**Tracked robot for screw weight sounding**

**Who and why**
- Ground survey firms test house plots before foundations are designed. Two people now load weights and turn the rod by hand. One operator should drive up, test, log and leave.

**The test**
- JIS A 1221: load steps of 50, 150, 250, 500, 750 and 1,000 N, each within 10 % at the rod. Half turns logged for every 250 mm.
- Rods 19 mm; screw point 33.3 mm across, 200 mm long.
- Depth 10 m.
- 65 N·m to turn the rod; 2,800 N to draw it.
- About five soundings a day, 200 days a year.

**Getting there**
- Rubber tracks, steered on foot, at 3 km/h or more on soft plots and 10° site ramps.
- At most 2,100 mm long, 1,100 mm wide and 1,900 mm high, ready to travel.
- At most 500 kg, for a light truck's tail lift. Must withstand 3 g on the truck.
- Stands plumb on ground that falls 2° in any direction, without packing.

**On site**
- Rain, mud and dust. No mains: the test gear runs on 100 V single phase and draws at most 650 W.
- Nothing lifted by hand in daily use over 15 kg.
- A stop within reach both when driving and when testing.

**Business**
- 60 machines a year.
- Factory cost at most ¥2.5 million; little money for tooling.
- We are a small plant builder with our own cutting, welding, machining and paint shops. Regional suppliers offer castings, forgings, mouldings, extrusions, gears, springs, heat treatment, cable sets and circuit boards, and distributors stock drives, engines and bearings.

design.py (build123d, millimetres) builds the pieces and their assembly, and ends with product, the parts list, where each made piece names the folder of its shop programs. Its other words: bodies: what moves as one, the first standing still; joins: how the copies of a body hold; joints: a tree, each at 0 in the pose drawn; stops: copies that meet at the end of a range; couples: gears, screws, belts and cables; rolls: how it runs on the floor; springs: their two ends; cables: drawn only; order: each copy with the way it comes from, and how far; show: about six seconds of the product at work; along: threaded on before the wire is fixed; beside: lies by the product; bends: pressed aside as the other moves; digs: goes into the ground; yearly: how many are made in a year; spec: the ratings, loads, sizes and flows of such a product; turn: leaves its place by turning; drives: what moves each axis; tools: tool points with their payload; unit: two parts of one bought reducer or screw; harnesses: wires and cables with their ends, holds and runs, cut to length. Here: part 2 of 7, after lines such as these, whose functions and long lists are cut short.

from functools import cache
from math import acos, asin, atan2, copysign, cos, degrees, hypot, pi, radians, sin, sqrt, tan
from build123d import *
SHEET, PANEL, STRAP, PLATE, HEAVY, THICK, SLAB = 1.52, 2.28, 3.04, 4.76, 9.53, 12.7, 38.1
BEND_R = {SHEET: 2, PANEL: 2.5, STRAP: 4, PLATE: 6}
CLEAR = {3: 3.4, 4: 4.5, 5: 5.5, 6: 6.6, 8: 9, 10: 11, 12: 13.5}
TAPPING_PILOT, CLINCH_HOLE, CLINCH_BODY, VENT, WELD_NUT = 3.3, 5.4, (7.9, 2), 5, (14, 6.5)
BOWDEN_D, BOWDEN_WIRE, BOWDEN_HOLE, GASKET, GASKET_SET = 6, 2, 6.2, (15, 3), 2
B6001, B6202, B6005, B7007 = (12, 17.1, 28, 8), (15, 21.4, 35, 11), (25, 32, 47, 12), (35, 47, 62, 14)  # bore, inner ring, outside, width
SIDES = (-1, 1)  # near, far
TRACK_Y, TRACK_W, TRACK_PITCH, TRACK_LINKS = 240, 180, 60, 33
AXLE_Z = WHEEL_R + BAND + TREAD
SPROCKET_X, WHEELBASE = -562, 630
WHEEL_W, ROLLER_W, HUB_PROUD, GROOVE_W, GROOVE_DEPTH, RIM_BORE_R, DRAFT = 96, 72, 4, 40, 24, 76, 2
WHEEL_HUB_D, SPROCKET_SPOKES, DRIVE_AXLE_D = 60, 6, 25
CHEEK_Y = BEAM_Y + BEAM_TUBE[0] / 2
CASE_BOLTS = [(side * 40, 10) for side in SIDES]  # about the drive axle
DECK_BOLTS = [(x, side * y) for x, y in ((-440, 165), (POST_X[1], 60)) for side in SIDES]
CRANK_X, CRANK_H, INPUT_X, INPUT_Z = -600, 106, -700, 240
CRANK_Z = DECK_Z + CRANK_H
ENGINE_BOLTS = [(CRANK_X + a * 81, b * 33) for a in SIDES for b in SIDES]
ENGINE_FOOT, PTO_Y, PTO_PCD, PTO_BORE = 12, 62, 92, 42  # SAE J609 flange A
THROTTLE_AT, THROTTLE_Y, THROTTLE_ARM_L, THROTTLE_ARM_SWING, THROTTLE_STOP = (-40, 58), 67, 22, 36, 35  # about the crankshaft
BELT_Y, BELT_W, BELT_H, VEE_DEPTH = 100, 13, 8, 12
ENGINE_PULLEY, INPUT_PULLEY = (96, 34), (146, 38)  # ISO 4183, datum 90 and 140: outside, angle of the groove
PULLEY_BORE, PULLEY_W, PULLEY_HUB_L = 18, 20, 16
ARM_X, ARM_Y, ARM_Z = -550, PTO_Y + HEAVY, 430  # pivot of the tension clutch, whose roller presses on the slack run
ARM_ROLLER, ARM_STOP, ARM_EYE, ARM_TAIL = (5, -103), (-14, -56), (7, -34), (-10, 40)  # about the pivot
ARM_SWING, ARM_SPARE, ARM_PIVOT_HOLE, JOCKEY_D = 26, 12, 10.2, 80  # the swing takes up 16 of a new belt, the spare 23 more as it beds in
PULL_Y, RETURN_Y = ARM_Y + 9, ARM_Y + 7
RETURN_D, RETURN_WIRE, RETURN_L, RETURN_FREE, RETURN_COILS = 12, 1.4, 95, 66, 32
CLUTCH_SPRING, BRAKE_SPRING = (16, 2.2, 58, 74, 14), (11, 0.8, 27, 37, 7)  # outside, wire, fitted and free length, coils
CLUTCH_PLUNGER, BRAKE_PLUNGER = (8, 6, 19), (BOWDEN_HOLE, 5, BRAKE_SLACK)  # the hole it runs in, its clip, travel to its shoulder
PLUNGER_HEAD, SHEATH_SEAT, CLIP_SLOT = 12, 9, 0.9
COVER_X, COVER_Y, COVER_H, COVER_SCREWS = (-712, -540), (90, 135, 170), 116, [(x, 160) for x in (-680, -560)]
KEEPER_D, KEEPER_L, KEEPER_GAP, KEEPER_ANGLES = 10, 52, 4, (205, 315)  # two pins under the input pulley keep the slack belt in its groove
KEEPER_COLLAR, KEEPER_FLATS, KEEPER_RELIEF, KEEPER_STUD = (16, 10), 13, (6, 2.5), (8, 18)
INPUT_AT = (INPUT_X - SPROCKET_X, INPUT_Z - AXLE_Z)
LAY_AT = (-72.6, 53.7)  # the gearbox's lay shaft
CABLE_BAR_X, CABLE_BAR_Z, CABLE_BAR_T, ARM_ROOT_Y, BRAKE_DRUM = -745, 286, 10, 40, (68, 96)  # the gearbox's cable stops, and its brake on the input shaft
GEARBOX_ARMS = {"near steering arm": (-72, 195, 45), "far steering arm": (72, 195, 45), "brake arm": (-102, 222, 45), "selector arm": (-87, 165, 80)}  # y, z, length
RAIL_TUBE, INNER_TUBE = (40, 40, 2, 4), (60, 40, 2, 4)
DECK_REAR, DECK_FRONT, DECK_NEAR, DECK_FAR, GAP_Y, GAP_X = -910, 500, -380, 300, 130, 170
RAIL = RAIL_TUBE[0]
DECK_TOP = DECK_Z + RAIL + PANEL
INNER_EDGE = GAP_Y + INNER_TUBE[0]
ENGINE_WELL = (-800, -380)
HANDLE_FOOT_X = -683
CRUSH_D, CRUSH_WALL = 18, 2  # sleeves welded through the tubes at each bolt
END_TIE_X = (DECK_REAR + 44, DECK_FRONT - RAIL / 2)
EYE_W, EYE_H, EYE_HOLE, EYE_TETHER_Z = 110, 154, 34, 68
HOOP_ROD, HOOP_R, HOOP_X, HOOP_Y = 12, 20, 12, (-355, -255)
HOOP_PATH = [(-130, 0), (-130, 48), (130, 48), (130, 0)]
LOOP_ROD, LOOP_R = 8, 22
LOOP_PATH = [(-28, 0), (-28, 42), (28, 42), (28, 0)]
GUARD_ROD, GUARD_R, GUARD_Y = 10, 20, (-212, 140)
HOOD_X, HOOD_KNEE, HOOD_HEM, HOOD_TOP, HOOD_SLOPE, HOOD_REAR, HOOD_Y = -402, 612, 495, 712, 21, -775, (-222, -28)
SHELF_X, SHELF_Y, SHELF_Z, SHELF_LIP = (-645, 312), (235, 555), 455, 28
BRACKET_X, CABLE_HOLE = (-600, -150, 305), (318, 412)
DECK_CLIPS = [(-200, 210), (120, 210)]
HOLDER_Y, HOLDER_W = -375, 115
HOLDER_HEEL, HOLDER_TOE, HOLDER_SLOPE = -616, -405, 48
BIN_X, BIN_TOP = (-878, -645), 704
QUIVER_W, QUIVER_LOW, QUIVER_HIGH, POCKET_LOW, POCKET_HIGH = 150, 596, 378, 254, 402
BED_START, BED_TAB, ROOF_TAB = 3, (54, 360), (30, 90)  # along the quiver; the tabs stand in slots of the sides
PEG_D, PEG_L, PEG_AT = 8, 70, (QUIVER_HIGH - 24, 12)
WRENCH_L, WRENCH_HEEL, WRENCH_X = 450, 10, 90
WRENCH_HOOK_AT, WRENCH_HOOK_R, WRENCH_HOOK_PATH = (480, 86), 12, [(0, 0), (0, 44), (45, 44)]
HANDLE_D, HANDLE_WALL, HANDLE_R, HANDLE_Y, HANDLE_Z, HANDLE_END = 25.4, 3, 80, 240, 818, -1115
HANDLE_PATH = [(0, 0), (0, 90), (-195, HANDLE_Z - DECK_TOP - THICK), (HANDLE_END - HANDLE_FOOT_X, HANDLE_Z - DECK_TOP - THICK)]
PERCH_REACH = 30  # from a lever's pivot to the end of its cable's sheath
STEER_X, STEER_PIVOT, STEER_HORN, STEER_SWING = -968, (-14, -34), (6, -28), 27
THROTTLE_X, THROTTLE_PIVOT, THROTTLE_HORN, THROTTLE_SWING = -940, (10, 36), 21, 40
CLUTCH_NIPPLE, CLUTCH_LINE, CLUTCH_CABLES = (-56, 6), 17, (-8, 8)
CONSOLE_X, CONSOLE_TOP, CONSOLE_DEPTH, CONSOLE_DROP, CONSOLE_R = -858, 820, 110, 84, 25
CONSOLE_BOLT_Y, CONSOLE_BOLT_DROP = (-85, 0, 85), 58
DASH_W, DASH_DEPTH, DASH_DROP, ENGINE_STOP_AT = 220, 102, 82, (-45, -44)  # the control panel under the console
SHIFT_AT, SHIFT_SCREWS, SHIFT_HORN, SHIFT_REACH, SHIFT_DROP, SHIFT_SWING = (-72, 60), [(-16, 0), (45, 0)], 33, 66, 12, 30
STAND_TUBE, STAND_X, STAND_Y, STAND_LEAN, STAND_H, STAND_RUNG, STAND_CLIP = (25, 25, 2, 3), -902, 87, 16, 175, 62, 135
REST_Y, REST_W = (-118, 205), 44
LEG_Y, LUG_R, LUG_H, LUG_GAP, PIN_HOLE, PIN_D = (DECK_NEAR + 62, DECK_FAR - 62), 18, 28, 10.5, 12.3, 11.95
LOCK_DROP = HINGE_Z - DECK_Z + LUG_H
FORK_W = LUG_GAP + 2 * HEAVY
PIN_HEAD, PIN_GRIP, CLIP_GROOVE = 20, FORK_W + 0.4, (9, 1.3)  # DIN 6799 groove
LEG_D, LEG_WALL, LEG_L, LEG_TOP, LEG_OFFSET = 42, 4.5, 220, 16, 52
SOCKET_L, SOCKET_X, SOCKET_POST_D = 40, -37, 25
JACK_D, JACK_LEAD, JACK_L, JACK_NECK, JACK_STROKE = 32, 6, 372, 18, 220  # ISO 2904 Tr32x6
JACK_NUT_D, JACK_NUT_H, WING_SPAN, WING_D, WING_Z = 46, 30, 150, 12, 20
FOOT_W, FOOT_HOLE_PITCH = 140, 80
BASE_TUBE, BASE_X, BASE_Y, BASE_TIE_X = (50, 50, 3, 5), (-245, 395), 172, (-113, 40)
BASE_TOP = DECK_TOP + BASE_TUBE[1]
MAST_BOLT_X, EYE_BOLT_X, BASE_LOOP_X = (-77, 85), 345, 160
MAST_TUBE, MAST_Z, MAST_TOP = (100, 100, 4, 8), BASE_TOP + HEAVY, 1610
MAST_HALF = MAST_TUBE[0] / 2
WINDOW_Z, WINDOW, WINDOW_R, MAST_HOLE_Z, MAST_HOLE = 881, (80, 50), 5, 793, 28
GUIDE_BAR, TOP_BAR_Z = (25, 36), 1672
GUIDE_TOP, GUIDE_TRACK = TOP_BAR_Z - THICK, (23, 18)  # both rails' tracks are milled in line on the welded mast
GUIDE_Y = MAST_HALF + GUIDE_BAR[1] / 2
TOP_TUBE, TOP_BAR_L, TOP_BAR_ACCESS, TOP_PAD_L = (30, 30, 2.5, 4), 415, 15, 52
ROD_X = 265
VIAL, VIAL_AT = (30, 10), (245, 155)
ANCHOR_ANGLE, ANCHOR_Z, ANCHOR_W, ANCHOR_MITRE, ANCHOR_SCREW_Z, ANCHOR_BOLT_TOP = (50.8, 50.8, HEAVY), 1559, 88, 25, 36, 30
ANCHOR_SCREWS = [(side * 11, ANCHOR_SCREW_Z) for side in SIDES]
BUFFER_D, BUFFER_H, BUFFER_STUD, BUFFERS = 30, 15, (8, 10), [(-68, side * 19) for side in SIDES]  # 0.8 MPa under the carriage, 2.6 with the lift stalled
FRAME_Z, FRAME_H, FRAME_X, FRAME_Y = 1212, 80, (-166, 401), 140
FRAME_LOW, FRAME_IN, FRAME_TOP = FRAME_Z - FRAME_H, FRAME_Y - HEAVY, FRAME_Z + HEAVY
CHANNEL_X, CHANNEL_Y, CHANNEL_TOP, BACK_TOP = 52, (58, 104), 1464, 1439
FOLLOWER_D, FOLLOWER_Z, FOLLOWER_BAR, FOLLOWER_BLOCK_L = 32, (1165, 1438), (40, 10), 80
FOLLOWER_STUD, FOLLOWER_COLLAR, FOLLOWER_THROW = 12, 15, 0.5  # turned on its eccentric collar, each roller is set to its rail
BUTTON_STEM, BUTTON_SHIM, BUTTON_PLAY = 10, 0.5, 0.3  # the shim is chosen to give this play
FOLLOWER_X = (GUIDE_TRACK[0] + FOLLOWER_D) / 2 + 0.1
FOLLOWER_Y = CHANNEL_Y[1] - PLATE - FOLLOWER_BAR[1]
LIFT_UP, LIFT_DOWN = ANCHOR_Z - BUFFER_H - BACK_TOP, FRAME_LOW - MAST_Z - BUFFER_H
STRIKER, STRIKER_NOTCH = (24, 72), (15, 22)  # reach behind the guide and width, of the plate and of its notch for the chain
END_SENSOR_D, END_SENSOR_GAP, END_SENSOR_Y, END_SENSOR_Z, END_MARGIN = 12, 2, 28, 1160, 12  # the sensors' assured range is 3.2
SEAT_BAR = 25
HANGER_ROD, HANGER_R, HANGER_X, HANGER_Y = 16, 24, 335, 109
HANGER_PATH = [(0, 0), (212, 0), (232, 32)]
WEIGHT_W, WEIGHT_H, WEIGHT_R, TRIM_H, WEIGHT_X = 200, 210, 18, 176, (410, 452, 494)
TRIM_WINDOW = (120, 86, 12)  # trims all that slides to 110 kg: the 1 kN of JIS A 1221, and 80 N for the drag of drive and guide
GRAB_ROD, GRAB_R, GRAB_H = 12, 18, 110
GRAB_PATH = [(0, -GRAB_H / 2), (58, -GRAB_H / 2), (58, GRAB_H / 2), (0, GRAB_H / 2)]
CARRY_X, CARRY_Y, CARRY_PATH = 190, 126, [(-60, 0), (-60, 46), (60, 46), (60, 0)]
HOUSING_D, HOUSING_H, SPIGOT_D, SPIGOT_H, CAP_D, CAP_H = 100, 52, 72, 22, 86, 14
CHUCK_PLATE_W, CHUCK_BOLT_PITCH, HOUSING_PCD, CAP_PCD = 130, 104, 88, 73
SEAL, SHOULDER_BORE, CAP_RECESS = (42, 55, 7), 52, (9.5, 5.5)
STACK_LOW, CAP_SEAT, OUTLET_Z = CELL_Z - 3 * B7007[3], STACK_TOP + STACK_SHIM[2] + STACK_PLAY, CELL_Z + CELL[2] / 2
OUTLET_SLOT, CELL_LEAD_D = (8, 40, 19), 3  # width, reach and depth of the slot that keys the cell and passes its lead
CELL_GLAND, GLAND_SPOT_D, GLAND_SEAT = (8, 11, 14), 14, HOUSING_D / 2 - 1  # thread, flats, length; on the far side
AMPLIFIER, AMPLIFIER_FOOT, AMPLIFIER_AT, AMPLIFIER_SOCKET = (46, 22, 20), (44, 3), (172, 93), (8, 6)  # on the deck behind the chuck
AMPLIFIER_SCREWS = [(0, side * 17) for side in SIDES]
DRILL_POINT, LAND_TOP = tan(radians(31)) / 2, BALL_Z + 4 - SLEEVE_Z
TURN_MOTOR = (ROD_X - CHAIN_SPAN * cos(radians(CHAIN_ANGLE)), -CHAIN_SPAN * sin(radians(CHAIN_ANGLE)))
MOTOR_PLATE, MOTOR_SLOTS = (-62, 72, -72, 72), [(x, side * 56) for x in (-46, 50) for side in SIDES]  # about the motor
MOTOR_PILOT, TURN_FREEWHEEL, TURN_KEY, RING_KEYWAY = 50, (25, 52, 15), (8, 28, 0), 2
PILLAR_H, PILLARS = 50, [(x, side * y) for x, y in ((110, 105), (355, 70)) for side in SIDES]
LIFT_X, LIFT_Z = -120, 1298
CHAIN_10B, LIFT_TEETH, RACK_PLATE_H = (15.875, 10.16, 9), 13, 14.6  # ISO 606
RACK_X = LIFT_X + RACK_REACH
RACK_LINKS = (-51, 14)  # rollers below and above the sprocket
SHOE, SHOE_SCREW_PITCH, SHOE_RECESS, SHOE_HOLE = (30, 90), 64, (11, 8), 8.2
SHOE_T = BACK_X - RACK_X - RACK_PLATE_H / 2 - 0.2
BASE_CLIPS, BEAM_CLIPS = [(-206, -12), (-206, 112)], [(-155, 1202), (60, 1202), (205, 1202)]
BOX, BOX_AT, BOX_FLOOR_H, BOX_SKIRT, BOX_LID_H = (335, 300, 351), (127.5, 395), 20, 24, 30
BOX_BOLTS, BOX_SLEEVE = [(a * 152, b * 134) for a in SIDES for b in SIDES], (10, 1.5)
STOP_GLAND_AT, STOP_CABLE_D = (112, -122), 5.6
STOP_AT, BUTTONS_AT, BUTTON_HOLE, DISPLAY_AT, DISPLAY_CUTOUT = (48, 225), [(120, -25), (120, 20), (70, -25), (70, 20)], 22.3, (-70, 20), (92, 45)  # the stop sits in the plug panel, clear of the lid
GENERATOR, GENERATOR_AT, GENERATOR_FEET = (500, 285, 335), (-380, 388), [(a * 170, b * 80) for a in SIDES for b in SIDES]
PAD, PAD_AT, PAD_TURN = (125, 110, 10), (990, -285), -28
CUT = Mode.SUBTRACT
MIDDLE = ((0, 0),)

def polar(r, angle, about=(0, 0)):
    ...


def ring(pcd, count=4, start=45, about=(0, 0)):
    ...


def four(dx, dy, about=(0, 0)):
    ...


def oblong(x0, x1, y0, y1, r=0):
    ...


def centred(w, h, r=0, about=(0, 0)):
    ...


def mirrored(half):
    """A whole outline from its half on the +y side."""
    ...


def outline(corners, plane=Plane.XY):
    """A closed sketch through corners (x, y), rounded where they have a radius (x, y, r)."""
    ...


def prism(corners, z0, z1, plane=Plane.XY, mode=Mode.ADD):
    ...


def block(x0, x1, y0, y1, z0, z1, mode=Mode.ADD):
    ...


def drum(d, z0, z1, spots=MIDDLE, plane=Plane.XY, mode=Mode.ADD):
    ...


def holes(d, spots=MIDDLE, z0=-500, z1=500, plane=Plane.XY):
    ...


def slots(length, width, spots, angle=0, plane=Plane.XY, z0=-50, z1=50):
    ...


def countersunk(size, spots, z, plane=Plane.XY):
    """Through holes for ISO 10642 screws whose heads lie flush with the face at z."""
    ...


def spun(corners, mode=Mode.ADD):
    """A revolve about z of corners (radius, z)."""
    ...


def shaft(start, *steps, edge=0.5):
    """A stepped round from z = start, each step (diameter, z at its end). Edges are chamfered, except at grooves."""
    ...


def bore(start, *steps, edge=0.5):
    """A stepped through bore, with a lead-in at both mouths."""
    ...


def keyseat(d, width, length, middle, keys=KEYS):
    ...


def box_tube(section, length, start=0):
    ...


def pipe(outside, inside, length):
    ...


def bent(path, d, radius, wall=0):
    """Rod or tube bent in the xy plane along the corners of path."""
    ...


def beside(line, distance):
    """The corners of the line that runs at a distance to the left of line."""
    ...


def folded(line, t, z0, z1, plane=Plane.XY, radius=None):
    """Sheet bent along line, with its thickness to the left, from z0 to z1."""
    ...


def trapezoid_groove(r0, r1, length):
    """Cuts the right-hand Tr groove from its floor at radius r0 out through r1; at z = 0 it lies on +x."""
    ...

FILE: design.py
@cache
def make_vee_belt():
    """About the crankshaft. Its slack lies as a bow in the front run, which the jockey roller fills when the clutch is pulled."""
    jockey = polar(hypot(*ARM_ROLLER), degrees(atan2(ARM_ROLLER[1], ARM_ROLLER[0])) - ARM_SWING, (ARM_X - CRANK_X, ARM_Z - CRANK_Z))
    wheels = [((0, 0), ENGINE_PULLEY[0] / 2), ((INPUT_X - CRANK_X, INPUT_Z - CRANK_Z), INPUT_PULLEY[0] / 2), (jockey, -JOCKEY_D / 2)]
    leave = [degrees(atan2(b[1] - a[1], b[0] - a[0]) - acos((ra - rb) / hypot(b[0] - a[0], b[1] - a[1]))) for (a, ra), (b, rb) in zip(wheels, wheels[1:] + wheels[:1])]
    foot = BELT_W / 2 - BELT_H * tan(radians(INPUT_PULLEY[1] / 2))
    with BuildPart() as piece:
        with BuildLine(mode=Mode.PRIVATE) as back:
            for k in range(3):
                (a, ra), (b, rb) = wheels[k], wheels[(k + 1) % 3]
                run = Line(polar(ra, leave[k], a), polar(rb, leave[k], b))
                TangentArc(run @ 1, polar(rb, leave[(k + 1) % 3], b), tangent=run % 1)
        start = Plane(polar(wheels[0][1], leave[0]), x_dir=polar(1, leave[0]), z_dir=polar(1, leave[0] + 90))
        sweep(outline(mirrored([(0, BELT_W / 2), (-BELT_H, foot)]), start), back.wire())
    return piece.part


@cache
def make_clutch_bracket():
    """On the engine's flange, about the crankshaft: x to the rear, y up."""
    with BuildPart() as piece:
        prism([(-64, -88, 10), (-20, -88, 10), (0, -70, 10), (68, -70, 5), (68, 46, 8), (-64, 46, 18)], 0, HEAVY)
        holes(PTO_BORE)
        countersunk(8, ring(PTO_PCD), HEAVY)
        holes(8, [(CRANK_X - ARM_X - x, ARM_Z - CRANK_Z + z) for x, z in ((0, 0), ARM_STOP)])
    return piece.part


@cache
def make_clutch_lug():
    """It guides the sheath's plunger, and takes the return spring's hook."""
    with BuildPart() as piece:
        prism([(ARM_Y, ARM_EYE[1] - 11), (PULL_Y + 10, ARM_EYE[1] - 11, 4), (PULL_Y + 10, ARM_TAIL[1] + 10, 4), (ARM_Y, ARM_TAIL[1] + 10)], 0, PLATE)
        holes(CLUTCH_PLUNGER[0], [(PULL_Y, ARM_EYE[1])])
        holes(5, [(RETURN_Y + 0.5, ARM_TAIL[1])])
    return piece.part


@cache
def make_clutch_arm():
    """About its pivot. The cable pulls the roller into the belt, and the spring on the tail swings it out."""
    with BuildPart() as piece:
        prism([(12, 50, 10), (ARM_TAIL[0], 50, 4), (ARM_TAIL[0], 14, 10), (-29, -56, 14), (-8, -117, 12), (18, -117, 12), (43, -54, 14), (16, 0, 30)], 0, HEAVY)
        holes(ARM_PIVOT_HOLE)
        holes(10, [ARM_ROLLER])
        holes(5, [ARM_EYE, (ARM_TAIL[0] + 6, ARM_TAIL[1])])
        with BuildSketch():
            with BuildLine(mode=Mode.PRIVATE) as path:
                CenterArc((0, 0), hypot(*ARM_STOP), degrees(atan2(ARM_STOP[1], ARM_STOP[0])), ARM_SWING + ARM_SPARE)
            SlotArc(path.wire(), ARM_PIVOT_HOLE + 0.4)
        extrude(amount=HEAVY, dir=(0, 0, 1), mode=CUT)
    return piece.part


@cache
def make_belt_cover():
    """Its roof lies close over the engine's pulley, and keeps the slack belt in that groove."""
    (x0, x1), (inner, wall, toe), relief = COVER_X, COVER_Y, BEND_R[SHEET] + 2 * SHEET
    with BuildPart() as piece:
        folded([(inner, COVER_H), (wall, COVER_H), (wall, 0), (toe, 0)], SHEET, x0 + relief, x1 - relief, Plane.YZ)
        folded([(x0, inner), (x0, wall), (x1, wall), (x1, inner)], SHEET, relief, COVER_H - relief)
        holes(CLEAR[4] + 0.5, COVER_SCREWS)
    return piece.part


@cache
def make_belt_keeper():
    """About its seat. It is unscrewed to change the belt."""
    collar_d, collar_l = KEEPER_COLLAR
    with BuildPart() as piece:
        shaft(-KEEPER_L, (KEEPER_D, -collar_l), (collar_d, 0), KEEPER_RELIEF, KEEPER_STUD)
        for side in SIDES:
            block(side * KEEPER_FLATS / 2, side * collar_d, -collar_d, collar_d, -collar_l, 0, CUT)
    return piece.part


@cache
def make_return_spring():
    with BuildPart() as piece:
        pipe(RETURN_D, RETURN_D - 2 * RETURN_WIRE, RETURN_L)
    return piece.part


def plunger_spring(outside, wire, length, *_):
    with BuildPart() as piece:
        pipe(outside, outside - 2 * wire, length)
    return piece.part


def sheath_plunger(plunger, spring, guide):
    """About the face of its guide on which the spring stands; the wire runs on along z."""
    (hole, clip, travel), (outside, wire, length, *_) = plunger, spring
    head, groove_end = -length - PLUNGER_HEAD, guide + CLIP_SLOT
    with BuildPart() as piece:
        shaft(head, (outside, -length), (outside - 2 * wire - 0.6, -travel), (hole - 0.1, guide), (clip, groove_end), (hole - 0.1, groove_end + 3), edge=0.3)
        holes(clip - 2)
        holes(BOWDEN_HOLE, MIDDLE, head, head + SHEATH_SEAT)
        spun([(0, head + SHEATH_SEAT), (BOWDEN_HOLE / 2, head + SHEATH_SEAT), (0, head + SHEATH_SEAT + BOWDEN_HOLE * DRILL_POINT)], CUT)
    return piece.part


@cache
def make_clutch_spring():
    return plunger_spring(*CLUTCH_SPRING)


@cache
def make_brake_spring():
    return plunger_spring(*BRAKE_SPRING)


@cache
def make_clutch_plunger():
    return sheath_plunger(CLUTCH_PLUNGER, CLUTCH_SPRING, PLATE)


@cache
def make_brake_plunger():
    return sheath_plunger(BRAKE_PLUNGER, BRAKE_SPRING, CABLE_BAR_T)


@cache
def make_shoulder_screw():
    with BuildPart() as piece:
        shaft(-9, (8, 0), (10, 10), (16, 17), edge=0.4)
        hexagon(5, 13, 17, CUT)
    return piece.part


@cache
def make_jockey_stud():
    with BuildPart() as piece:
        drum(10, -HEAVY, 0)
        hexagon(17, 0, 7)
        drum(17, 7, 31)
    return piece.part


@cache
def make_jockey_roller():
    with BuildPart() as piece:
        shaft(8, (JOCKEY_D, 30), edge=1)
        holes(17.1)
    return piece.part


@cache
def make_engine():
    """About the crankshaft: x forward, y up, z to the near side."""
    with BuildPart() as piece:
        prism(oblong(-94, 94, -CRANK_H, ENGINE_FOOT - CRANK_H), -48, 48)
        prism([(-62, -96), (62, -96), (66, 0), (66, 72, 25), (-98, 72, 25), (-98, -35, 10), (-62, -50, 10)], -PTO_Y, 50)
        drum(180, 50, 100)
        drum(140, 100, 124)
        barrel = Plane.YZ.rotated((0, 0, 22))
        drum(64, 60, 150, plane=barrel)
        for z in range(78, 140, 10):
            prism(centred(84, 90, 14), z, z + 3, barrel)
        prism(centred(72, 76, 14), 142, 165, barrel)
        holes(CLEAR[8], [(x - CRANK_X, y) for x, y in ENGINE_BOLTS], 80, 120, Plane.XZ)
        holes(8, ring(PTO_PCD), -PTO_Y, 18 - PTO_Y)
        holes(25.1, MIDDLE, -PTO_Y, -20)
        holes(81, MIDDLE, -38.1, -20)
        holes(12.1, [THROTTLE_AT], -PTO_Y, -ARM_ROOT_Y)
        x, y = THROTTLE_AT[0] - THROTTLE_STOP, THROTTLE_AT[1] + THROTTLE_ARM_L
        block(x, x + 3, y - 20, y + 7, -THROTTLE_Y - 7, 5 - PTO_Y)  # cable holder of the remote throttle
        holes(BOWDEN_HOLE, [(y, -THROTTLE_Y)], x, x + 3, Plane.YZ)
    return piece.part


@cache
def make_fuel_tank():
    with BuildPart() as piece:
        prism(oblong(-140, 40, 92, 195, 25), -70, 115)
        prism(oblong(-60, 20, 72, 92), -40, 40)
        drum(55, -212, -195, [(-80, 20)], Plane.XZ)
    return piece.part


@cache
def make_air_cleaner():
    with BuildPart() as piece:
        prism(oblong(66, 178, 20, 152, 12), -68, -46)
        prism(oblong(66, 178, 102, 152, 12), -46, 110)
    return piece.part


@cache
def make_pulley_shaft(inner_d):
    """Crankshaft and input shaft, about the belt's plane; inner_d is the crank web or the pinion."""
    with BuildPart() as piece:
        shaft(20.1 - BELT_Y, (inner_d, 38 - BELT_Y), (25, -PULLEY_W / 2), (PULLEY_BORE, PULLEY_W / 2 + PULLEY_HUB_L))
        keyseat(PULLEY_BORE, 6, 25, PULLEY_HUB_L / 2)
    return piece.part


@cache
def make_transaxle():
    """About the drive axle: x forward, y up, z to the near side."""
    with BuildPart() as piece:
        with BuildSketch():
            SlotCenterPoint((INPUT_AT[0] / 2, INPUT_AT[1] / 2), INPUT_AT, 144)
        extrude(amount=58, both=True)
        fillet(piece.faces().filter_by(Plane.XY).edges(), 10)
        shaft(-60, (164, 60), edge=8)
        drum(50, -185, 185)
        for side in SIDES:
            prism(oblong(-54, 54, -30, 34, 10), side * (CHEEK_Y - 16), side * CHEEK_Y)
            holes(10, CASE_BOLTS, side * 100, side * CHEEK_Y)
            holes(30.1, MIDDLE, side * 3, side * 185)
            holes(151, MIDDLE, side * 2.9, side * 15.1)
        holes(30.1, [LAY_AT], -50.1, 50.1)
        holes(133, [LAY_AT], -36, -22)
        holes(25.1, [INPUT_AT], -60, -20)
        holes(31, [INPUT_AT], -38.1, -20)
        drum(BRAKE_DRUM[0], 0, BRAKE_DRUM[1], [INPUT_AT])
        x, top = CABLE_BAR_X - SPROCKET_X, CABLE_BAR_Z - AXLE_Z
        block(x - 8, x + 12, top - CABLE_BAR_T, top, -80, 110)
        for y, z, length in GEARBOX_ARMS.values():
            holes(BOWDEN_HOLE, [(x, -y)], -top, CABLE_BAR_T - top, Plane.XZ)
            holes(12.1, [(x + length, z - AXLE_Z)], -copysign(ARM_ROOT_Y, y), -y)
    return piece.part


@cache
def make_control_arm(out, length):
    """A lever of the gearbox or engine on its spindle, with the cable's eye on -x."""
    with BuildPart() as piece:
        prism(mirrored([(-length - 6, 6, 5), (10, 10, 9)]), -2, 2)
        drum(12, ARM_ROOT_Y + 0.1 - out, 0)
        holes(5, [(-length, 0)])
    return piece.part


@cache
def make_lay_gear():
    with BuildPart() as piece:
        shaft(-50, (30, -35), (132, -23), (30, 50))
    return piece.part


@cache
def make_drive_axle():
    """About the middle of its sprocket."""
    with BuildPart() as piece:
        shaft(3 - TRACK_Y, (150, 15 - TRACK_Y), (30, -WHEEL_W / 2), (DRIVE_AXLE_D, WHEEL_W / 2 - 1))
        keyseat(DRIVE_AXLE_D, 8, 50, 0)
        holes(12, MIDDLE, 17, WHEEL_W)
    return piece.part


# ======== Deck
def plain_tube(section, length, vent=False):
    with BuildPart() as piece:
        box_tube(section, length)
        if vent:
            holes(VENT, [(0, length / 2)], 0, plane=Plane.XZ)
    return piece.part


def handle_bolts():
    return [(HANDLE_FOOT_X, side * HANDLE_Y) for side in SIDES]


def mast_bolts():
    return [(x, side * BASE_Y) for x in MAST_BOLT_X for side in SIDES]


def deck_holes():
    """Every bolt through the deck: size, x, y."""
    return [(size, *spot) for size, spots in ((10, DECK_BOLTS), (12, handle_bolts()), (12, mast_bolts()), (10, [(EYE_BOLT_X, side * BASE_Y) for side in SIDES]))
            for spot in spots]


def deck_rail(section, y):
    with BuildPart() as piece:
        box_tube(section, DECK_FRONT - DECK_REAR - 2 * PANEL)
        for _, hole_x, hole_y in deck_holes():
            if abs(hole_y - y) < section[0] / 2:
                holes(CRUSH_D, [(hole_y - y, hole_x - DECK_REAR - PANEL)], plane=Plane.XZ)
    return piece.part


@cache
def make_outer_rail():
    return deck_rail(RAIL_TUBE, DECK_FAR - RAIL / 2)


@cache
def make_inner_rail():
    with BuildPart() as piece:
        add(deck_rail(INNER_TUBE, GAP_Y + INNER_TUBE[0] / 2))
        holes(CLEAR[10], [(0, x - DECK_REAR - PANEL) for x, _ in COVER_SCREWS], plane=Plane.XZ)  # drains, and room for the belt cover's nuts
    return piece.part


def tube_cap(section):
    with BuildPart() as piece:
        prism(centred(section[0] - 1, section[1] - 1, section[3]), 0, PANEL)
    return piece.part


@cache
def make_outer_rail_cap():
    return tube_cap(RAIL_TUBE)


@cache
def make_inner_rail_cap():
    return tube_cap(INNER_TUBE)

def deck_tie(y0, y1, bolts):
    """All ties of one length are drilled alike; spare holes drain them."""
    with BuildPart() as piece:
        box_tube(RAIL_TUBE, y1 - y0)
        holes(CRUSH_D, [(0, y - y0) for _, y in bolts if y0 < y < y1], plane=Plane.XZ)
    return piece.part


@cache
def make_near_tie():
    return deck_tie(DECK_NEAR + RAIL, -INNER_EDGE, handle_bolts())


@cache
def make_far_tie():
    return deck_tie(INNER_EDGE, DECK_FAR - RAIL, handle_bolts())


@cache
def make_middle_tie():
    return deck_tie(-GAP_Y, GAP_Y, DECK_BOLTS)


def crush_sleeve(length):
    with BuildPart() as piece:
        pipe(CRUSH_D, CRUSH_D - 2 * CRUSH_WALL, length)
    return piece.part


@cache
def make_deck_sleeve():
    return crush_sleeve(RAIL)


@cache
def make_base_sleeve():
    return crush_sleeve(BASE_TUBE[1])


@cache
def make_deck_plate():
    rear, front, near, far = END_TIE_X[0] - RAIL / 2 + 2, DECK_FRONT - 2, DECK_NEAR + 3, DECK_FAR - 3
    with BuildPart() as piece:
        prism([(rear, near, 3), (front, near, 3), (front, -GAP_Y - 3, 3), (GAP_X - 3, -GAP_Y - 3, 5),
               (GAP_X - 3, GAP_Y + 3, 5), (front, GAP_Y + 3, 3), (front, far, 3), (rear, far, 3)], 0, PANEL)
        prism(oblong(*ENGINE_WELL, -GAP_Y - 3, GAP_Y + 3, 5), 0, PANEL, mode=CUT)
        for size, x, y in deck_holes():
            holes(CLEAR[size], [(x, y)])
        holes(CLINCH_HOLE, COVER_SCREWS + DECK_CLIPS)
    return piece.part


@cache
def make_lifting_eye():
    with BuildPart() as piece:
        prism([(-EYE_W / 2, 0, 2), (EYE_W / 2, 0, 2), (EYE_W / 2, EYE_H, EYE_W / 2), (-EYE_W / 2, EYE_H, EYE_W / 2)], 0, HEAVY)
        holes(EYE_HOLE, [(0, EYE_H - EYE_W / 2)])
        holes(10, [(0, EYE_TETHER_Z)])
    return piece.part


def bent_piece(path, d, radius, wall=0):
    with BuildPart() as piece:
        bent(path, d, radius, wall)
    return piece.part


@cache
def make_deck_hoop():
    return bent_piece(HOOP_PATH, HOOP_ROD, HOOP_R)


@cache
def make_lashing_loop():
    return bent_piece(LOOP_PATH, LOOP_ROD, LOOP_R)


def hood_line():
    """The inside of the hood, from the deck at the front round to the deck at the rear, about its front foot."""
    knee, top = HOOD_KNEE - DECK_TOP, HOOD_TOP - DECK_TOP
    return [(0, 0), (0, knee), ((knee - top) / tan(radians(HOOD_SLOPE)), top), (HOOD_REAR - HOOD_X, top), (HOOD_REAR - HOOD_X, 0)]


def guard_path():
    return beside(hood_line(), GUARD_ROD / 2)


@cache
def make_guard_hoop():
    return bent_piece(guard_path(), GUARD_ROD, GUARD_R)


@cache
def make_guard_bar():
    with BuildPart() as piece:
        drum(GUARD_ROD, 0, GUARD_Y[1] - GUARD_Y[0] - GUARD_ROD)
    return piece.part


@cache
def make_engine_hood():
    line = [(0, HOOD_HEM - DECK_TOP), *hood_line()[1:4], (HOOD_REAR - HOOD_X, HOOD_KNEE - DECK_TOP)]
    with BuildPart() as piece:
        folded(line[::-1], SHEET, 0, HOOD_Y[1] - HOOD_Y[0])
    return piece.part


@cache
def make_shelf_bracket():
    y0, y1, top = SHELF_Y[0] + 8, SHELF_Y[1] - 8, SHELF_Z - STRAP - DECK_TOP
    with BuildPart() as piece:
        prism([(y0, 0), (DECK_FAR, 0), (DECK_FAR, -RAIL), (DECK_FAR + 30, -RAIL, 10), (y1, 8, 3), (y1, top), (y0, top)], 0, PLATE)
        holes(40, [(CABLE_HOLE[0], CABLE_HOLE[1] - DECK_TOP)])
    return piece.part


def generator_bolts():
    return [(GENERATOR_AT[0] + x, GENERATOR_AT[1] + y) for x, y in GENERATOR_FEET]


@cache
def make_shelf():
    with BuildPart() as piece:
        folded([(SHELF_Y[1], -SHELF_LIP), (SHELF_Y[1], 0), (SHELF_Y[0], 0), (SHELF_Y[0], -SHELF_LIP)], STRAP, *SHELF_X, Plane.YZ)
        holes(CLEAR[6], generator_bolts() + [(BOX_AT[0] + x, BOX_AT[1] + y) for x, y in BOX_BOLTS])
        prism(centred(290, 220, 25, GENERATOR_AT), -STRAP, 0, mode=CUT)  # rain runs off under generator and box
        prism(centred(210, 240, 25, (BOX_AT[0] - 25, BOX_AT[1])), -STRAP, 0, mode=CUT)
        holes(30, [(BOX_AT[0] + STOP_GLAND_AT[0], BOX_AT[1] + STOP_GLAND_AT[1])])
    return piece.part


# ======== Rod holder, about its heel: the quiver's floor rises to the rear, square to its walls
def quiver(along, across=0.0):
    return polar(along, HOLDER_SLOPE, polar(across, HOLDER_SLOPE + 90))


def holder_wrap_line():
    rear, toe = BIN_X[0] - HOLDER_HEEL, (HOLDER_TOE - HOLDER_HEEL, 0)
    return [(rear, BIN_TOP - DECK_TOP), (rear, -rear / tan(radians(HOLDER_SLOPE))), (0, 0), toe, polar(POCKET_LOW, HOLDER_SLOPE, toe)]


def bin_corner():
    x = BIN_X[1] - HOLDER_HEEL
    return x, x * tan(radians(HOLDER_SLOPE)) + QUIVER_W / cos(radians(HOLDER_SLOPE))


@cache
def make_holder_side():
    with BuildPart() as piece:
        prism([*((x, y, 3) for x, y in holder_wrap_line()[:4]), holder_wrap_line()[4], quiver(POCKET_HIGH), quiver(QUIVER_LOW), quiver(QUIVER_HIGH, QUIVER_W),
               bin_corner(), (bin_corner()[0], BIN_TOP - DECK_TOP, 3)], 0, SHEET)
        for (start, end), across in ((BED_TAB, SHEET / 2), (ROOF_TAB, QUIVER_W - SHEET / 2)):
            slots(end - start + 2, 2, [quiver((start + end) / 2, across)], HOLDER_SLOPE)
    return piece.part


@cache
def make_holder_wrap():
    with BuildPart() as piece:
        folded(holder_wrap_line(), SHEET, SHEET, HOLDER_W - SHEET)
    return piece.part


def holder_strip(length, tab=()):
    with BuildPart() as piece:
        prism(oblong(0, length, SHEET, HOLDER_W - SHEET), 0, SHEET)
        if tab:
            prism(oblong(*tab, 0.5, HOLDER_W - 0.5), 0, SHEET)
    return piece.part


@cache
def make_quiver_bed():
    return holder_strip(QUIVER_LOW - 2 * BED_START, [along - BED_START for along in BED_TAB])


@cache
def make_quiver_roof():
    return holder_strip(QUIVER_HIGH - SHEET, [along - SHEET for along in ROOF_TAB])


@cache
def make_holder_peg():
    with BuildPart() as piece:
        drum(PEG_D, 0, PEG_L)
    return piece.part


@cache
def make_wrench_hook():
    return bent_piece(WRENCH_HOOK_PATH, PEG_D, WRENCH_HOOK_R)


@cache
def make_bin_wall():
    return holder_strip(BIN_TOP - DECK_TOP - bin_corner()[1])


def holder_mouths():
    """Both ends of the quiver's mouth and of the tool pocket's."""
    return (quiver(QUIVER_HIGH, QUIVER_W), quiver(QUIVER_LOW)), (quiver(POCKET_HIGH), holder_wrap_line()[4])


@cache
def make_edge_trim(mouth):
    """Rubber channel pushed onto the two sides and the lip of a mouth."""
    start, end = (Vector(p) for p in holder_mouths()[mouth])
    way, out = (end - start).normalized(), Vector(polar(1, HOLDER_SLOPE))
    skew = abs(way.cross(out).Z)
    band = lambda back, past, high: [tuple(p)[:2] for p in (back - out * (12 / skew), past - out * (12 / skew), past + out * (high / skew), back + out * (high / skew))]
    lip = lambda inward: end - way * (inward / skew)
    with BuildPart() as piece:
        prism(band(start + way, lip(-3), 3), -3, HOLDER_W + 3)
        prism(band(start, lip(0), 0), 0, HOLDER_W, mode=CUT)
        prism(band(start + way, lip(SHEET), 1), SHEET, HOLDER_W - SHEET)
        prism(band(start, lip(SHEET + 3), 4), SHEET + 3, HOLDER_W - SHEET - 3, mode=CUT)
    return piece.part


@cache
def make_pipe_wrench():
    """About the round of its heel, with its back toward -y."""
    r = WRENCH_HEEL
    with BuildPart() as piece:
        prism([(-r, -r, r), (WRENCH_L - r, -r, 10), (WRENCH_L - r, 20, 10), (85, 16, 20), (70, 52, 4), (42, 52, 2), (42, 20), (14, 20), (14, 52, 2), (-r, 52, 12)],
              -11, 11)
        holes(10, [(WRENCH_L - r - 17, 5)])
    return piece.part


# ======== Handles, console and stand
@cache
def make_handle_tube():
    return bent_piece(HANDLE_PATH, HANDLE_D, HANDLE_R, HANDLE_WALL)


@cache
def make_handle_foot():
    with BuildPart() as piece:
        prism(centred(70, 34, 8), 0, THICK)
        holes(12)
    return piece.part


@cache
def make_console():
    """About its top front edge; the corners are notched round the levers."""
    half = HANDLE_Y - HANDLE_D / 2
    with BuildPart() as piece:
        folded([(0, -CONSOLE_DROP), (0, 0), (-CONSOLE_DEPTH, 0)], STRAP, -half, half, Plane.XZ, CONSOLE_R)
        for side in SIDES:
            block(-CONSOLE_DEPTH, THROTTLE_X + 12 - CONSOLE_X, side * (half - 15), side * half, -10, 10, CUT)
        holes(CLEAR[8], [(y, -CONSOLE_BOLT_DROP) for y in CONSOLE_BOLT_Y], plane=Plane.YZ)
    return piece.part


@cache
def make_console_plate():
    with BuildPart() as piece:
        prism(centred(280, 40, 4), 0, PLATE)
        holes(20, [(y, 0) for y in CONSOLE_BOLT_Y])
    return piece.part


def shift_screws():
    return [(SHIFT_AT[0] + x, SHIFT_AT[1] + y) for x, y in SHIFT_SCREWS]


@cache
def make_control_panel():
    """About the console's top front edge."""
    with BuildPart() as piece:
        folded([(-DASH_DEPTH, -20), (-DASH_DEPTH, -DASH_DROP), (-STRAP, -DASH_DROP), (-STRAP, -40)], PANEL, -DASH_W / 2, DASH_W / 2, Plane.XZ)
        holes(CLEAR[8], [(y, -CONSOLE_BOLT_DROP) for y in CONSOLE_BOLT_Y], -DASH_DEPTH / 2, plane=Plane.YZ)
        holes(BUTTON_HOLE, [ENGINE_STOP_AT], z1=-DASH_DEPTH / 2, plane=Plane.YZ)
        holes(CLEAR[5], shift_screws())
    return piece.part


@cache
def make_shift_base():
    """About its pivot, hanging from z = 0."""
    with BuildPart() as piece:
        prism(oblong(-24, SHIFT_REACH, -SHIFT_HORN - 12, 14, 4), -8, 0)
        shaft(-SHIFT_DROP - 7, (20, -SHIFT_DROP - 3.1), (10, 3.1 - SHIFT_DROP), (20, -4))
        block(SHIFT_REACH - 6, SHIFT_REACH, -SHIFT_HORN - 7, 7 - SHIFT_HORN, -SHIFT_DROP - 7, 0)
        holes(BOWDEN_HOLE, [(-SHIFT_HORN, -SHIFT_DROP)], plane=Plane.YZ)
        holes(5, SHIFT_SCREWS)
    return piece.part


@cache
def make_shift_lever():
    with BuildPart() as piece:
        prism([(11, 11, 10), (-100, 5), (-100, -5), (-11, -11, 6), (-6, -SHIFT_HORN - 6, 5), (6, -SHIFT_HORN - 6, 5)], -3, 3)
        prism(centred(44, 24, 11, (-105, 0)), -10, 10)
        holes(10.1)
    return piece.part


@cache
def make_stand_post():
    length = STAND_H / cos(radians(STAND_LEAN))
    with BuildPart() as piece:
        box_tube(STAND_TUBE, length + 20, -10)
        for z, keep in ((0, Keep.TOP), (length, Keep.BOTTOM)):
            split(bisect_by=Plane((0, 0, z), z_dir=(-sin(radians(STAND_LEAN)), 0, cos(radians(STAND_LEAN)))), keep=keep)
        holes(TAPPING_PILOT, [(0, STAND_CLIP)], plane=Plane.XZ)  # for the umbilical's clip
    return piece.part


@cache
def make_stand_rung():
    return plain_tube(STAND_TUBE, 2 * STAND_Y - STAND_TUBE[1], vent=True)


@cache
def make_stand_rest():
    with BuildPart() as piece:
        folded([(REST_Y[0], 30), (REST_Y[0], 0), (REST_Y[1], 0), (REST_Y[1], 38)], PLATE, -REST_W / 2, REST_W / 2, Plane.YZ)
    return piece.part


@cache
def make_grip():
    with BuildPart() as piece:
        spun([(0, -4), (17, -4, 4), (16, 108), (20, 110), (20, 115), (HANDLE_D / 2 - 0.35, 115), (HANDLE_D / 2 - 0.35, 0), (0, 0)])  # stretched onto the bar
    return piece.part


@cache
def make_lever_perch(pivot, line, cables=(0,)):
    """About the middle of its clamp: x along the handle, y up. The cables run at line above the pivot."""
    x, y = pivot
    with BuildPart() as piece:
        drum(36, -10, 10, plane=Plane.YZ)
        prism(oblong(-10, 10, 0, y), -11, 11)
        prism(oblong(x - 14, x + PERCH_REACH, y - 13, y + 13, 8), -11, 11)
        block(x - 48, x + PERCH_REACH - 8, y - 14, y + 14, -5.1, 5.1, CUT)
        block(x + PERCH_REACH - 6, x + PERCH_REACH, y, y + line + copysign(6, line), cables[0] - 6, cables[-1] + 6)
        drum(6, -11, 11, [pivot])
        holes(HANDLE_D, plane=Plane.YZ)
        holes(BOWDEN_HOLE, [(y + line, z) for z in cables], plane=Plane.YZ)
    return piece.part


@cache
def make_steering_lever():
    x, y = STEER_HORN
    with BuildPart() as piece:
        prism([(9, 9, 8), (-6, 9, 8), (-50, -14, 60), (-125, -46, 60), (-156, -72, 4), (-147, -81, 4), (-118, -56, 60), (-45, -26, 40),
               (-12, -18, 4), (x - 11, y - 4, 4), (x, y - 4, 4)], -5, 5)
        holes(6.1)
    return piece.part


@cache
def make_throttle_lever():
    with BuildPart() as piece:
        prism([(9, -9, 8), (5, THROTTLE_HORN + 4, 4), (-5, THROTTLE_HORN + 4, 4), (-12, 8, 5), (-55, 6, 15),
               (-72, 20, 3), (-79, 13, 3), (-58, -4, 15), (-18, -9), (-18, -14), (-12, -14), (-10, -9)], -5, 5)
        holes(6.1)
    return piece.part


@cache
def make_clutch_lever():
    """As held down on the grip, where its cables pass close to the pivot and the hand has least to hold."""
    x, y = CLUTCH_NIPPLE
    with BuildPart() as piece:
        prism([(9, -9, 8), (9, 9, 8), (x + 12, 9, 4), (x + 6, y + 6, 4), (x - 6, y + 6, 4), (x - 14, 2, 10), (-122, -8, 4), (-122, -18, 4), (-40, -9)], -5, 5)
        drum(6, -11, 11, [CLUTCH_NIPPLE])
        holes(6.1)
    return piece.part


# ======== Outriggers
@cache
def make_hinge_lug():
    with BuildPart() as piece:
        prism([(-LUG_R, -LUG_H), (LUG_R, -LUG_H), (LUG_R, LUG_R, LUG_R), (-LUG_R, LUG_R, LUG_R)], 0, HEAVY)
        holes(PIN_HOLE)
    return piece.part


@cache
def make_leg_plate():
    """Its throat bears on the deck's end when the leg is down."""
    back, r = LEG_OFFSET - LEG_D / 2, LEG_TOP
    with BuildPart() as piece:
        prism([(back, r), (-r, r, r), (-r, -r, r), (RAIL / 2, -r, 5), (RAIL / 2, r - LOCK_DROP, 5),
               (-r, r - LOCK_DROP, r), (-r, -r - LOCK_DROP, r), (back, -r - LOCK_DROP)], 0, HEAVY)
        holes(PIN_HOLE, [(0, 0), (0, -LOCK_DROP)])
    return piece.part


@cache
def make_leg_tube():
    with BuildPart() as piece:
        pipe(LEG_D, LEG_D - 2 * LEG_WALL, LEG_L)
    return piece.part


@cache
def make_stow_socket():
    with BuildPart() as piece:
        pipe(LEG_D, LEG_D - 2 * LEG_WALL, SOCKET_L)
        holes(CLEAR[8], [(0, SOCKET_L / 2)], -LEG_D, 0, Plane.XZ)
    return piece.part


@cache
def make_socket_post():
    with BuildPart() as piece:
        drum(SOCKET_POST_D, 0, LUG_H + LEG_OFFSET - LEG_D / 2)
    return piece.part


@cache
def make_hinge_pin():
    with BuildPart() as piece:
        shaft(-4, (PIN_HEAD, 0), (PIN_D, PIN_GRIP), (CLIP_GROOVE[0], PIN_GRIP + CLIP_GROOVE[1]), (PIN_D, PIN_GRIP + 5), edge=0.8)
    return piece.part


@cache
def make_lock_pin():
    with BuildPart() as piece:
        shaft(-14, (16, 0), (PIN_D, FORK_W + 9), edge=1)
        with Locations(Pos(0, -11, -9) * Rot(0, 0, 90)):
            Torus(13, 1.5)
    return piece.part


@cache
def make_jack_screw():
    root = JACK_D - JACK_LEAD - 1
    with BuildPart() as piece:
        drum(JACK_D, 0, JACK_L - JACK_NECK)
        trapezoid_groove(root / 2, JACK_D / 2 + 0.5, JACK_L - JACK_NECK)
        drum(root - 1, -JACK_NECK, 0)
    return piece.part


def jack_nut_casting(stock):
    slope = tan(radians(DRAFT))
    spun([(0, 0), (JACK_NUT_D / 2 - WING_Z * slope, 0), (JACK_NUT_D / 2, WING_Z),
          (JACK_NUT_D / 2 - (JACK_NUT_H + stock - WING_Z) * slope, JACK_NUT_H + stock), (0, JACK_NUT_H + stock)])
    revolve(outline([(-WING_SPAN / 2, 0), (WING_SPAN / 2, 0), (WING_SPAN / 2 - 1, WING_D / 2, 3), (1 - WING_SPAN / 2, WING_D / 2, 3)],
                    Plane((0, 0, WING_Z), x_dir=(0, 1, 0), z_dir=(1, 0, 0))), Axis((0, 0, WING_Z), (0, 1, 0)))


@cache
def make_jack_nut():
    minor = JACK_D - JACK_LEAD
    with BuildPart() as piece:
        jack_nut_casting(0)
        holes(minor)
        trapezoid_groove(JACK_D / 2 + 0.5, minor / 2 - 0.5, JACK_NUT_H)
    return piece.part


@cache
def make_jack_foot():
    with BuildPart() as piece:
        prism(centred(FOOT_W, FOOT_W, 10), 0, PLATE)
        holes(12, four(FOOT_HOLE_PITCH, FOOT_HOLE_PITCH))
    return piece.part


@cache
def make_wing_screw():
    """From its tip."""
    with BuildPart() as piece:
        shaft(0, (8, 16), (15, 25))
        prism([(-7, 17), (7, 17), (21, 28, 4), (15, 38, 4), (4, 25), (-4, 25), (-15, 38, 4), (-21, 28, 4)], -1.5, 1.5, Plane.XZ)
    return piece.part


@cache
def make_ground_pad():
    with BuildPart() as piece:
        prism(centred(PAD[0], PAD[1], 5), 0, PAD[2])
    return piece.part


# ======== Base and mast
@cache
def make_base_leg():
    with BuildPart() as piece:
        box_tube(BASE_TUBE, BASE_X[1] - BASE_X[0])
        holes(CRUSH_D, [(0, x - BASE_X[0]) for x in (*MAST_BOLT_X, EYE_BOLT_X)], plane=Plane.XZ)
    return piece.part


@cache
def make_base_tie():
    return plain_tube(BASE_TUBE, 2 * BASE_Y - BASE_TUBE[0], vent=True)


@cache
def make_level_gauge():
    """It carries the vial by which the jacks are set; its notch shows whether the string runs off in the ground."""
    with BuildPart() as piece:
        prism(mirrored([(-50, BASE_Y, 3), (10, BASE_Y, 3), (10, 19, 3), (-19, 19, 19)]), 0, STRAP)
    return piece.part


@cache
def make_level_vial():
    """Bedded in epoxy with the mast plumb."""
    d, h = VIAL
    with BuildPart() as piece:
        shaft(0, (d, h), edge=1)
        holes(d - 8, MIDDLE, h - 1, h)
        spun(oblong(4, 4.4, h - 1.2, h), CUT)  # the ring that the bubble is read by
    return piece.part


@cache
def make_mast_foot():
    edge = BASE_Y + BASE_TUBE[0] / 2
    with BuildPart() as piece:
        prism(mirrored([(110, edge, 5), (BASE_X[0], edge, 5), (BASE_X[0], edge - BASE_TUBE[0], 5), (-125, edge - BASE_TUBE[0], 30)]), 0, HEAVY)
        holes(CLEAR[12], mast_bolts())
        holes(10, [(RACK_X, 0)])
        holes(BUFFER_STUD[0], BUFFERS)
        holes(60)  # drain
    return piece.part


def end_marks():
    """Holes in the mast's back that the end sensors read: y, height above the foot."""
    return [(side * END_SENSOR_Y, END_SENSOR_Z + travel - MAST_Z) for side, travel in zip(SIDES, (LIFT_UP, -LIFT_DOWN))]


@cache
def make_mast():
    with BuildPart() as piece:
        box_tube(MAST_TUBE, MAST_TOP - PANEL - MAST_Z)
        prism(centred(*WINDOW, WINDOW_R, (0, WINDOW_Z - MAST_Z)), 0, MAST_HALF, Plane.YZ, CUT)
        holes(MAST_HOLE, [(0, MAST_HOLE_Z - MAST_Z)], 0, plane=Plane.YZ)
        holes(2 * END_MARGIN, end_marks(), z1=0, plane=Plane.YZ)
        holes(CLEAR[8], [(y, ANCHOR_Z + z - MAST_Z) for y, z in ANCHOR_SCREWS], z1=0, plane=Plane.YZ)
    return piece.part


@cache
def make_mast_cap():
    return tube_cap(MAST_TUBE)


@cache
def make_guide_rail():
    """Its track lies on +y."""
    (w, h), (track, depth), length = GUIDE_BAR, GUIDE_TRACK, GUIDE_TOP - MAST_Z
    with BuildPart() as piece:
        prism(oblong(-w / 2, w / 2, -h / 2, h / 2 - depth), 0, length)
        prism(centred(track, h), 0, length)
        holes(8, MIDDLE, length - 20, length)
    return piece.part


@cache
def make_top_pad():
    with BuildPart() as piece:
        prism(centred(TOP_TUBE[0], TOP_PAD_L, 3), 0, THICK)
        holes(CLEAR[8])
    return piece.part


@cache
def make_top_bar():
    spots = [(0, TOP_BAR_L / 2 + side * GUIDE_Y) for side in SIDES]
    with BuildPart() as piece:
        box_tube(TOP_TUBE, TOP_BAR_L)
        holes(CLEAR[8], spots, 0, plane=Plane.XZ)
        holes(TOP_BAR_ACCESS, spots, z1=0, plane=Plane.XZ)  # for the screws' heads
        holes(VENT, [(0, TOP_BAR_L / 2)], 0, plane=Plane.XZ)  # drain
    return piece.part


@cache
def make_top_bar_cap():
    return tube_cap(TOP_TUBE)


@cache
def make_backing_plate():
    with BuildPart() as piece:
        prism(centred(50, 24, 3, (0, ANCHOR_SCREW_Z)), 0, HEAVY)
        holes(8, ANCHOR_SCREWS)
    return piece.part


@cache
def make_chain_bracket():
    """x to the rear from the mast's back, y up."""
    w, h, t = ANCHOR_ANGLE
    with BuildPart() as piece:
        prism([(0, 0), (w, 0), (w, t), (t, t), (t, h), (0, h)], -ANCHOR_W / 2, ANCHOR_W / 2)
        prism(mirrored([(0, ANCHOR_W / 2), (w, ANCHOR_W / 2 - w * tan(radians(ANCHOR_MITRE)))]), -h, 0, Plane.XZ, Mode.INTERSECT)
        holes(CLEAR[8], [(z, y) for y, z in ANCHOR_SCREWS], plane=Plane.YZ)
        holes(CLEAR[10], [(-MAST_HALF - RACK_X, 0)], plane=Plane.XZ)
        holes(BUFFER_STUD[0], [(-MAST_HALF - x, y) for x, y in BUFFERS], plane=Plane.XZ)
    return piece.part


@cache
def make_rack_chain():
    """Straight-plate roller chain with an anchor bolt at each end, about the roller in mesh; y up."""
    pitch, roller, width = CHAIN_10B
    low, high = (k * pitch for k in RACK_LINKS)
    with BuildPart() as piece:
        for side in SIDES:
            prism(oblong(-RACK_PLATE_H / 2, RACK_PLATE_H / 2, low - 8, high + 8, 7), side * (width / 2 + 0.35), side * (width / 2 + 3.5))
        drum(roller, -width / 2 - 1, width / 2 + 1, [(0, k * pitch) for k in range(RACK_LINKS[0] + 1, RACK_LINKS[1])])
        for end, tip in ((low, BASE_TOP + 0.5 - LIFT_Z), (high, ANCHOR_Z + ANCHOR_BOLT_TOP - LIFT_Z)):
            block(-6, 6, end - 7, end + 7, -6, 6)
            drum(10, -end, -tip, plane=Plane.XZ)
    return piece.part


@cache
def make_buffer():
    with BuildPart() as piece:
        shaft(-BUFFER_STUD[1], (BUFFER_STUD[0], 0), (BUFFER_D, BUFFER_H))
    return piece.part


@cache
def make_eye_bolt():
    with BuildPart() as piece:
        shaft(-110, (10, 0), (24, 8))
        with Locations(Pos(0, 0, 23) * Rot(90, 0, 90)):
            Torus(17, 4.5)
    return piece.part


# ======== Carriage frame
@cache
def make_near_beam():
    with BuildPart() as piece:
        prism(oblong(*FRAME_X, 0, FRAME_H, 2), 0, HEAVY)
        holes(22, [(side * FOLLOWER_X, FOLLOWER_Z[0] - FRAME_LOW) for side in SIDES])
    return piece.part


@cache
def make_far_beam():
    with BuildPart() as piece:
        add(make_near_beam())
        holes(4, [(x, z - FRAME_LOW) for x, z in BEAM_CLIPS])
    return piece.part


@cache
def make_cross_wall():
    with BuildPart() as piece:
        prism(oblong(-FRAME_IN, FRAME_IN, 0, FRAME_H), 0, HEAVY)
    return piece.part


@cache
def make_guide_back():
    top = BACK_TOP - FRAME_LOW
    with BuildPart() as piece:
        prism([(-FRAME_IN, 0), (FRAME_IN, 0), (FRAME_IN, FRAME_H), (74, FRAME_H, 5), (74, top, 8), (-74, top, 8), (-74, FRAME_H, 5), (-FRAME_IN, FRAME_H)], 0, HEAVY)
        holes(END_SENSOR_D, [(side * END_SENSOR_Y, END_SENSOR_Z - FRAME_LOW) for side in SIDES])
        holes(6, [(0, LIFT_Z + side * SHOE_SCREW_PITCH / 2 - FRAME_LOW) for side in SIDES])
    return piece.part


@cache
def make_striker():
    """Flush with an end of the guide's back, it meets both buffers over their whole face."""
    (reach, width), (root, gap) = STRIKER, STRIKER_NOTCH
    with BuildPart() as piece:
        prism(mirrored([(0, width / 2), (-reach, width / 2, 8), (-reach, gap / 2, 1), (-root, gap / 2, 3)]), 0, HEAVY)
    return piece.part


@cache
def make_guide_channel():
    y0, y1 = CHANNEL_Y
    with BuildPart() as piece:
        folded([(CHANNEL_X, y0), (CHANNEL_X, y1), (-CHANNEL_X, y1), (-CHANNEL_X, y0)], PLATE, 0, CHANNEL_TOP - FRAME_LOW)
        holes(FOLLOWER_COLLAR + 0.5, [(side * FOLLOWER_X, z - FRAME_LOW) for side in SIDES for z in FOLLOWER_Z], plane=Plane.XZ)
    return piece.part


@cache
def make_guide_cap():
    x, (y0, y1), notch, depth = CHANNEL_X + 3, CHANNEL_Y, GUIDE_BAR[0] / 2 + 2, MAST_HALF + GUIDE_BAR[1] + 2
    with BuildPart() as piece:
        prism([(x, y0 - 3, 2), (x, y1 + 3, 4), (-x, y1 + 3, 4), (-x, y0 - 3, 2), (-notch, y0 - 3), (-notch, depth, 2), (notch, depth, 2), (notch, y0 - 3)], 0, PLATE)
    return piece.part


@cache
def make_follower_block():
    with BuildPart() as piece:
        prism(centred(FOLLOWER_BLOCK_L, FOLLOWER_BAR[0]), 0, FOLLOWER_BAR[1])
        holes(FOLLOWER_COLLAR, [(side * FOLLOWER_X, 0) for side in SIDES])
        holes(BUTTON_STEM)
    return piece.part

@cache
def make_thrust_button():
    with BuildPart() as piece:
        shaft(MAST_HALF + GUIDE_BAR[1] + BUTTON_PLAY - FOLLOWER_Y, (20, -BUTTON_SHIM), (BUTTON_STEM + 0.08, 8))
    return piece.part


@cache
def make_follower_stud():
    with BuildPart() as piece:
        shaft(-15, (21, 0), (FOLLOWER_STUD, 25))
        drum(FOLLOWER_COLLAR, 0, 11, [(0, FOLLOWER_THROW)])
        for z in (-15, 20):
            hexagon(6, z, z + 5, CUT)
    return piece.part


@cache
def make_follower_roller():
    with BuildPart() as piece:
        shaft(-14.6, (FOLLOWER_D, -0.6))
        holes(21.06)
    return piece.part


@cache
def make_carriage_handle():
    return bent_piece(CARRY_PATH, GRAB_ROD, GRAB_R)


@cache
def make_front_deck():
    with BuildPart() as piece:
        prism(oblong(CHANNEL_X, FRAME_X[1], 3 - FRAME_Y, FRAME_Y - 3, 3), 0, HEAVY)
        holes(SPIGOT_D + 0.5, [(ROD_X, 0)])
        holes(MOTOR_PILOT, [TURN_MOTOR])  # the motor's shaft shifts in it
        holes(8, four(CHUCK_BOLT_PITCH, CHUCK_BOLT_PITCH, (ROD_X, 0)) + [(TURN_MOTOR[0] + x, TURN_MOTOR[1] + y) for x, y in MOTOR_SLOTS])
        holes(6, PILLARS)
        holes(4, [(AMPLIFIER_AT[0] + x, AMPLIFIER_AT[1] + y) for x, y in AMPLIFIER_SCREWS])
    return piece.part


@cache
def make_seat_block():
    with BuildPart() as piece:
        prism(centred(SEAT_BAR, SEAT_BAR), -SEAT_BAR, 0)
        holes(12)
    return piece.part


@cache
def make_weight_hanger():
    return bent_piece(HANGER_PATH, HANGER_ROD, HANGER_R)


@cache
def make_weight():
    with BuildPart() as piece:
        prism(centred(WEIGHT_W, WEIGHT_H, WEIGHT_R), 0, SLAB)
    return piece.part


@cache
def make_trim_weight():
    with BuildPart() as piece:
        prism(centred(WEIGHT_W, TRIM_H, WEIGHT_R), 0, SLAB)
        prism(centred(*TRIM_WINDOW), 0, SLAB, mode=CUT)
    return piece.part


@cache
def make_weight_handle():
    return bent_piece(GRAB_PATH, GRAB_ROD, GRAB_R)


@cache
def make_chain_shoe():
    spots = [(0, side * SHOE_SCREW_PITCH / 2) for side in SIDES]
    with BuildPart() as piece:
        prism(centred(*SHOE, 4), 0, SHOE_T)
        holes(SHOE_HOLE, spots)
        holes(SHOE_RECESS[0], spots, SHOE_RECESS[1])
    return piece.part


# ======== Chuck
@cache
def make_chuck_plate():
    with BuildPart() as piece:
        prism(centred(CHUCK_PLATE_W, CHUCK_PLATE_W, 6), 0, HEAVY)
        holes(SPIGOT_D + 0.3)
        holes(CLEAR[8], four(CHUCK_BOLT_PITCH, CHUCK_BOLT_PITCH))
        countersunk(5, ring(HOUSING_PCD, start=0), HEAVY)
    return piece.part


def outlet_slot():
    width, reach, _ = OUTLET_SLOT
    return oblong(-width / 2, width / 2, SHOULDER_BORE / 2 - width / 2, reach, width / 2)


@cache
def make_chuck_housing():
    """The outer rings slide in its greased H7 bore. The rod's push goes from the angular pair through the load cell to the cap, its pull past the cell to the shoulder."""
    low = -HOUSING_H - SPIGOT_H
    with BuildPart() as piece:
        shaft(low, (SPIGOT_D, -HOUSING_H), (HOUSING_D, 0), edge=1)
        bore(low, (SEAL[1], low + SEAL[2]), (SHOULDER_BORE, STACK_LOW), (B7007[2], 0))
        prism(outlet_slot(), -OUTLET_SLOT[2], 0, mode=CUT)
        holes(GLAND_SPOT_D, [(0, OUTLET_Z)], -HOUSING_D, -GLAND_SEAT, Plane.XZ)
        holes(CELL_GLAND[0], [(0, OUTLET_Z)], z1=0, plane=Plane.XZ)
        holes(5, ring(CAP_PCD), -14, 0)
        holes(5, ring(HOUSING_PCD, start=0), -HOUSING_H, 14 - HOUSING_H)
    return piece.part


@cache
def make_chuck_cap():
    """It beds on the housing, and is centred by the upper roller bearing."""
    with BuildPart() as piece:
        shaft(0, (CAP_D, CAP_H))
        bore(0, (B7007[2] + 0.05, CAP_SEAT), (SHOULDER_BORE, CAP_H - SEAL[2]), (SEAL[1], CAP_H))
        holes(CLEAR[5], ring(CAP_PCD))
        holes(CAP_RECESS[0], ring(CAP_PCD), CAP_H - CAP_RECESS[1])
    return piece.part
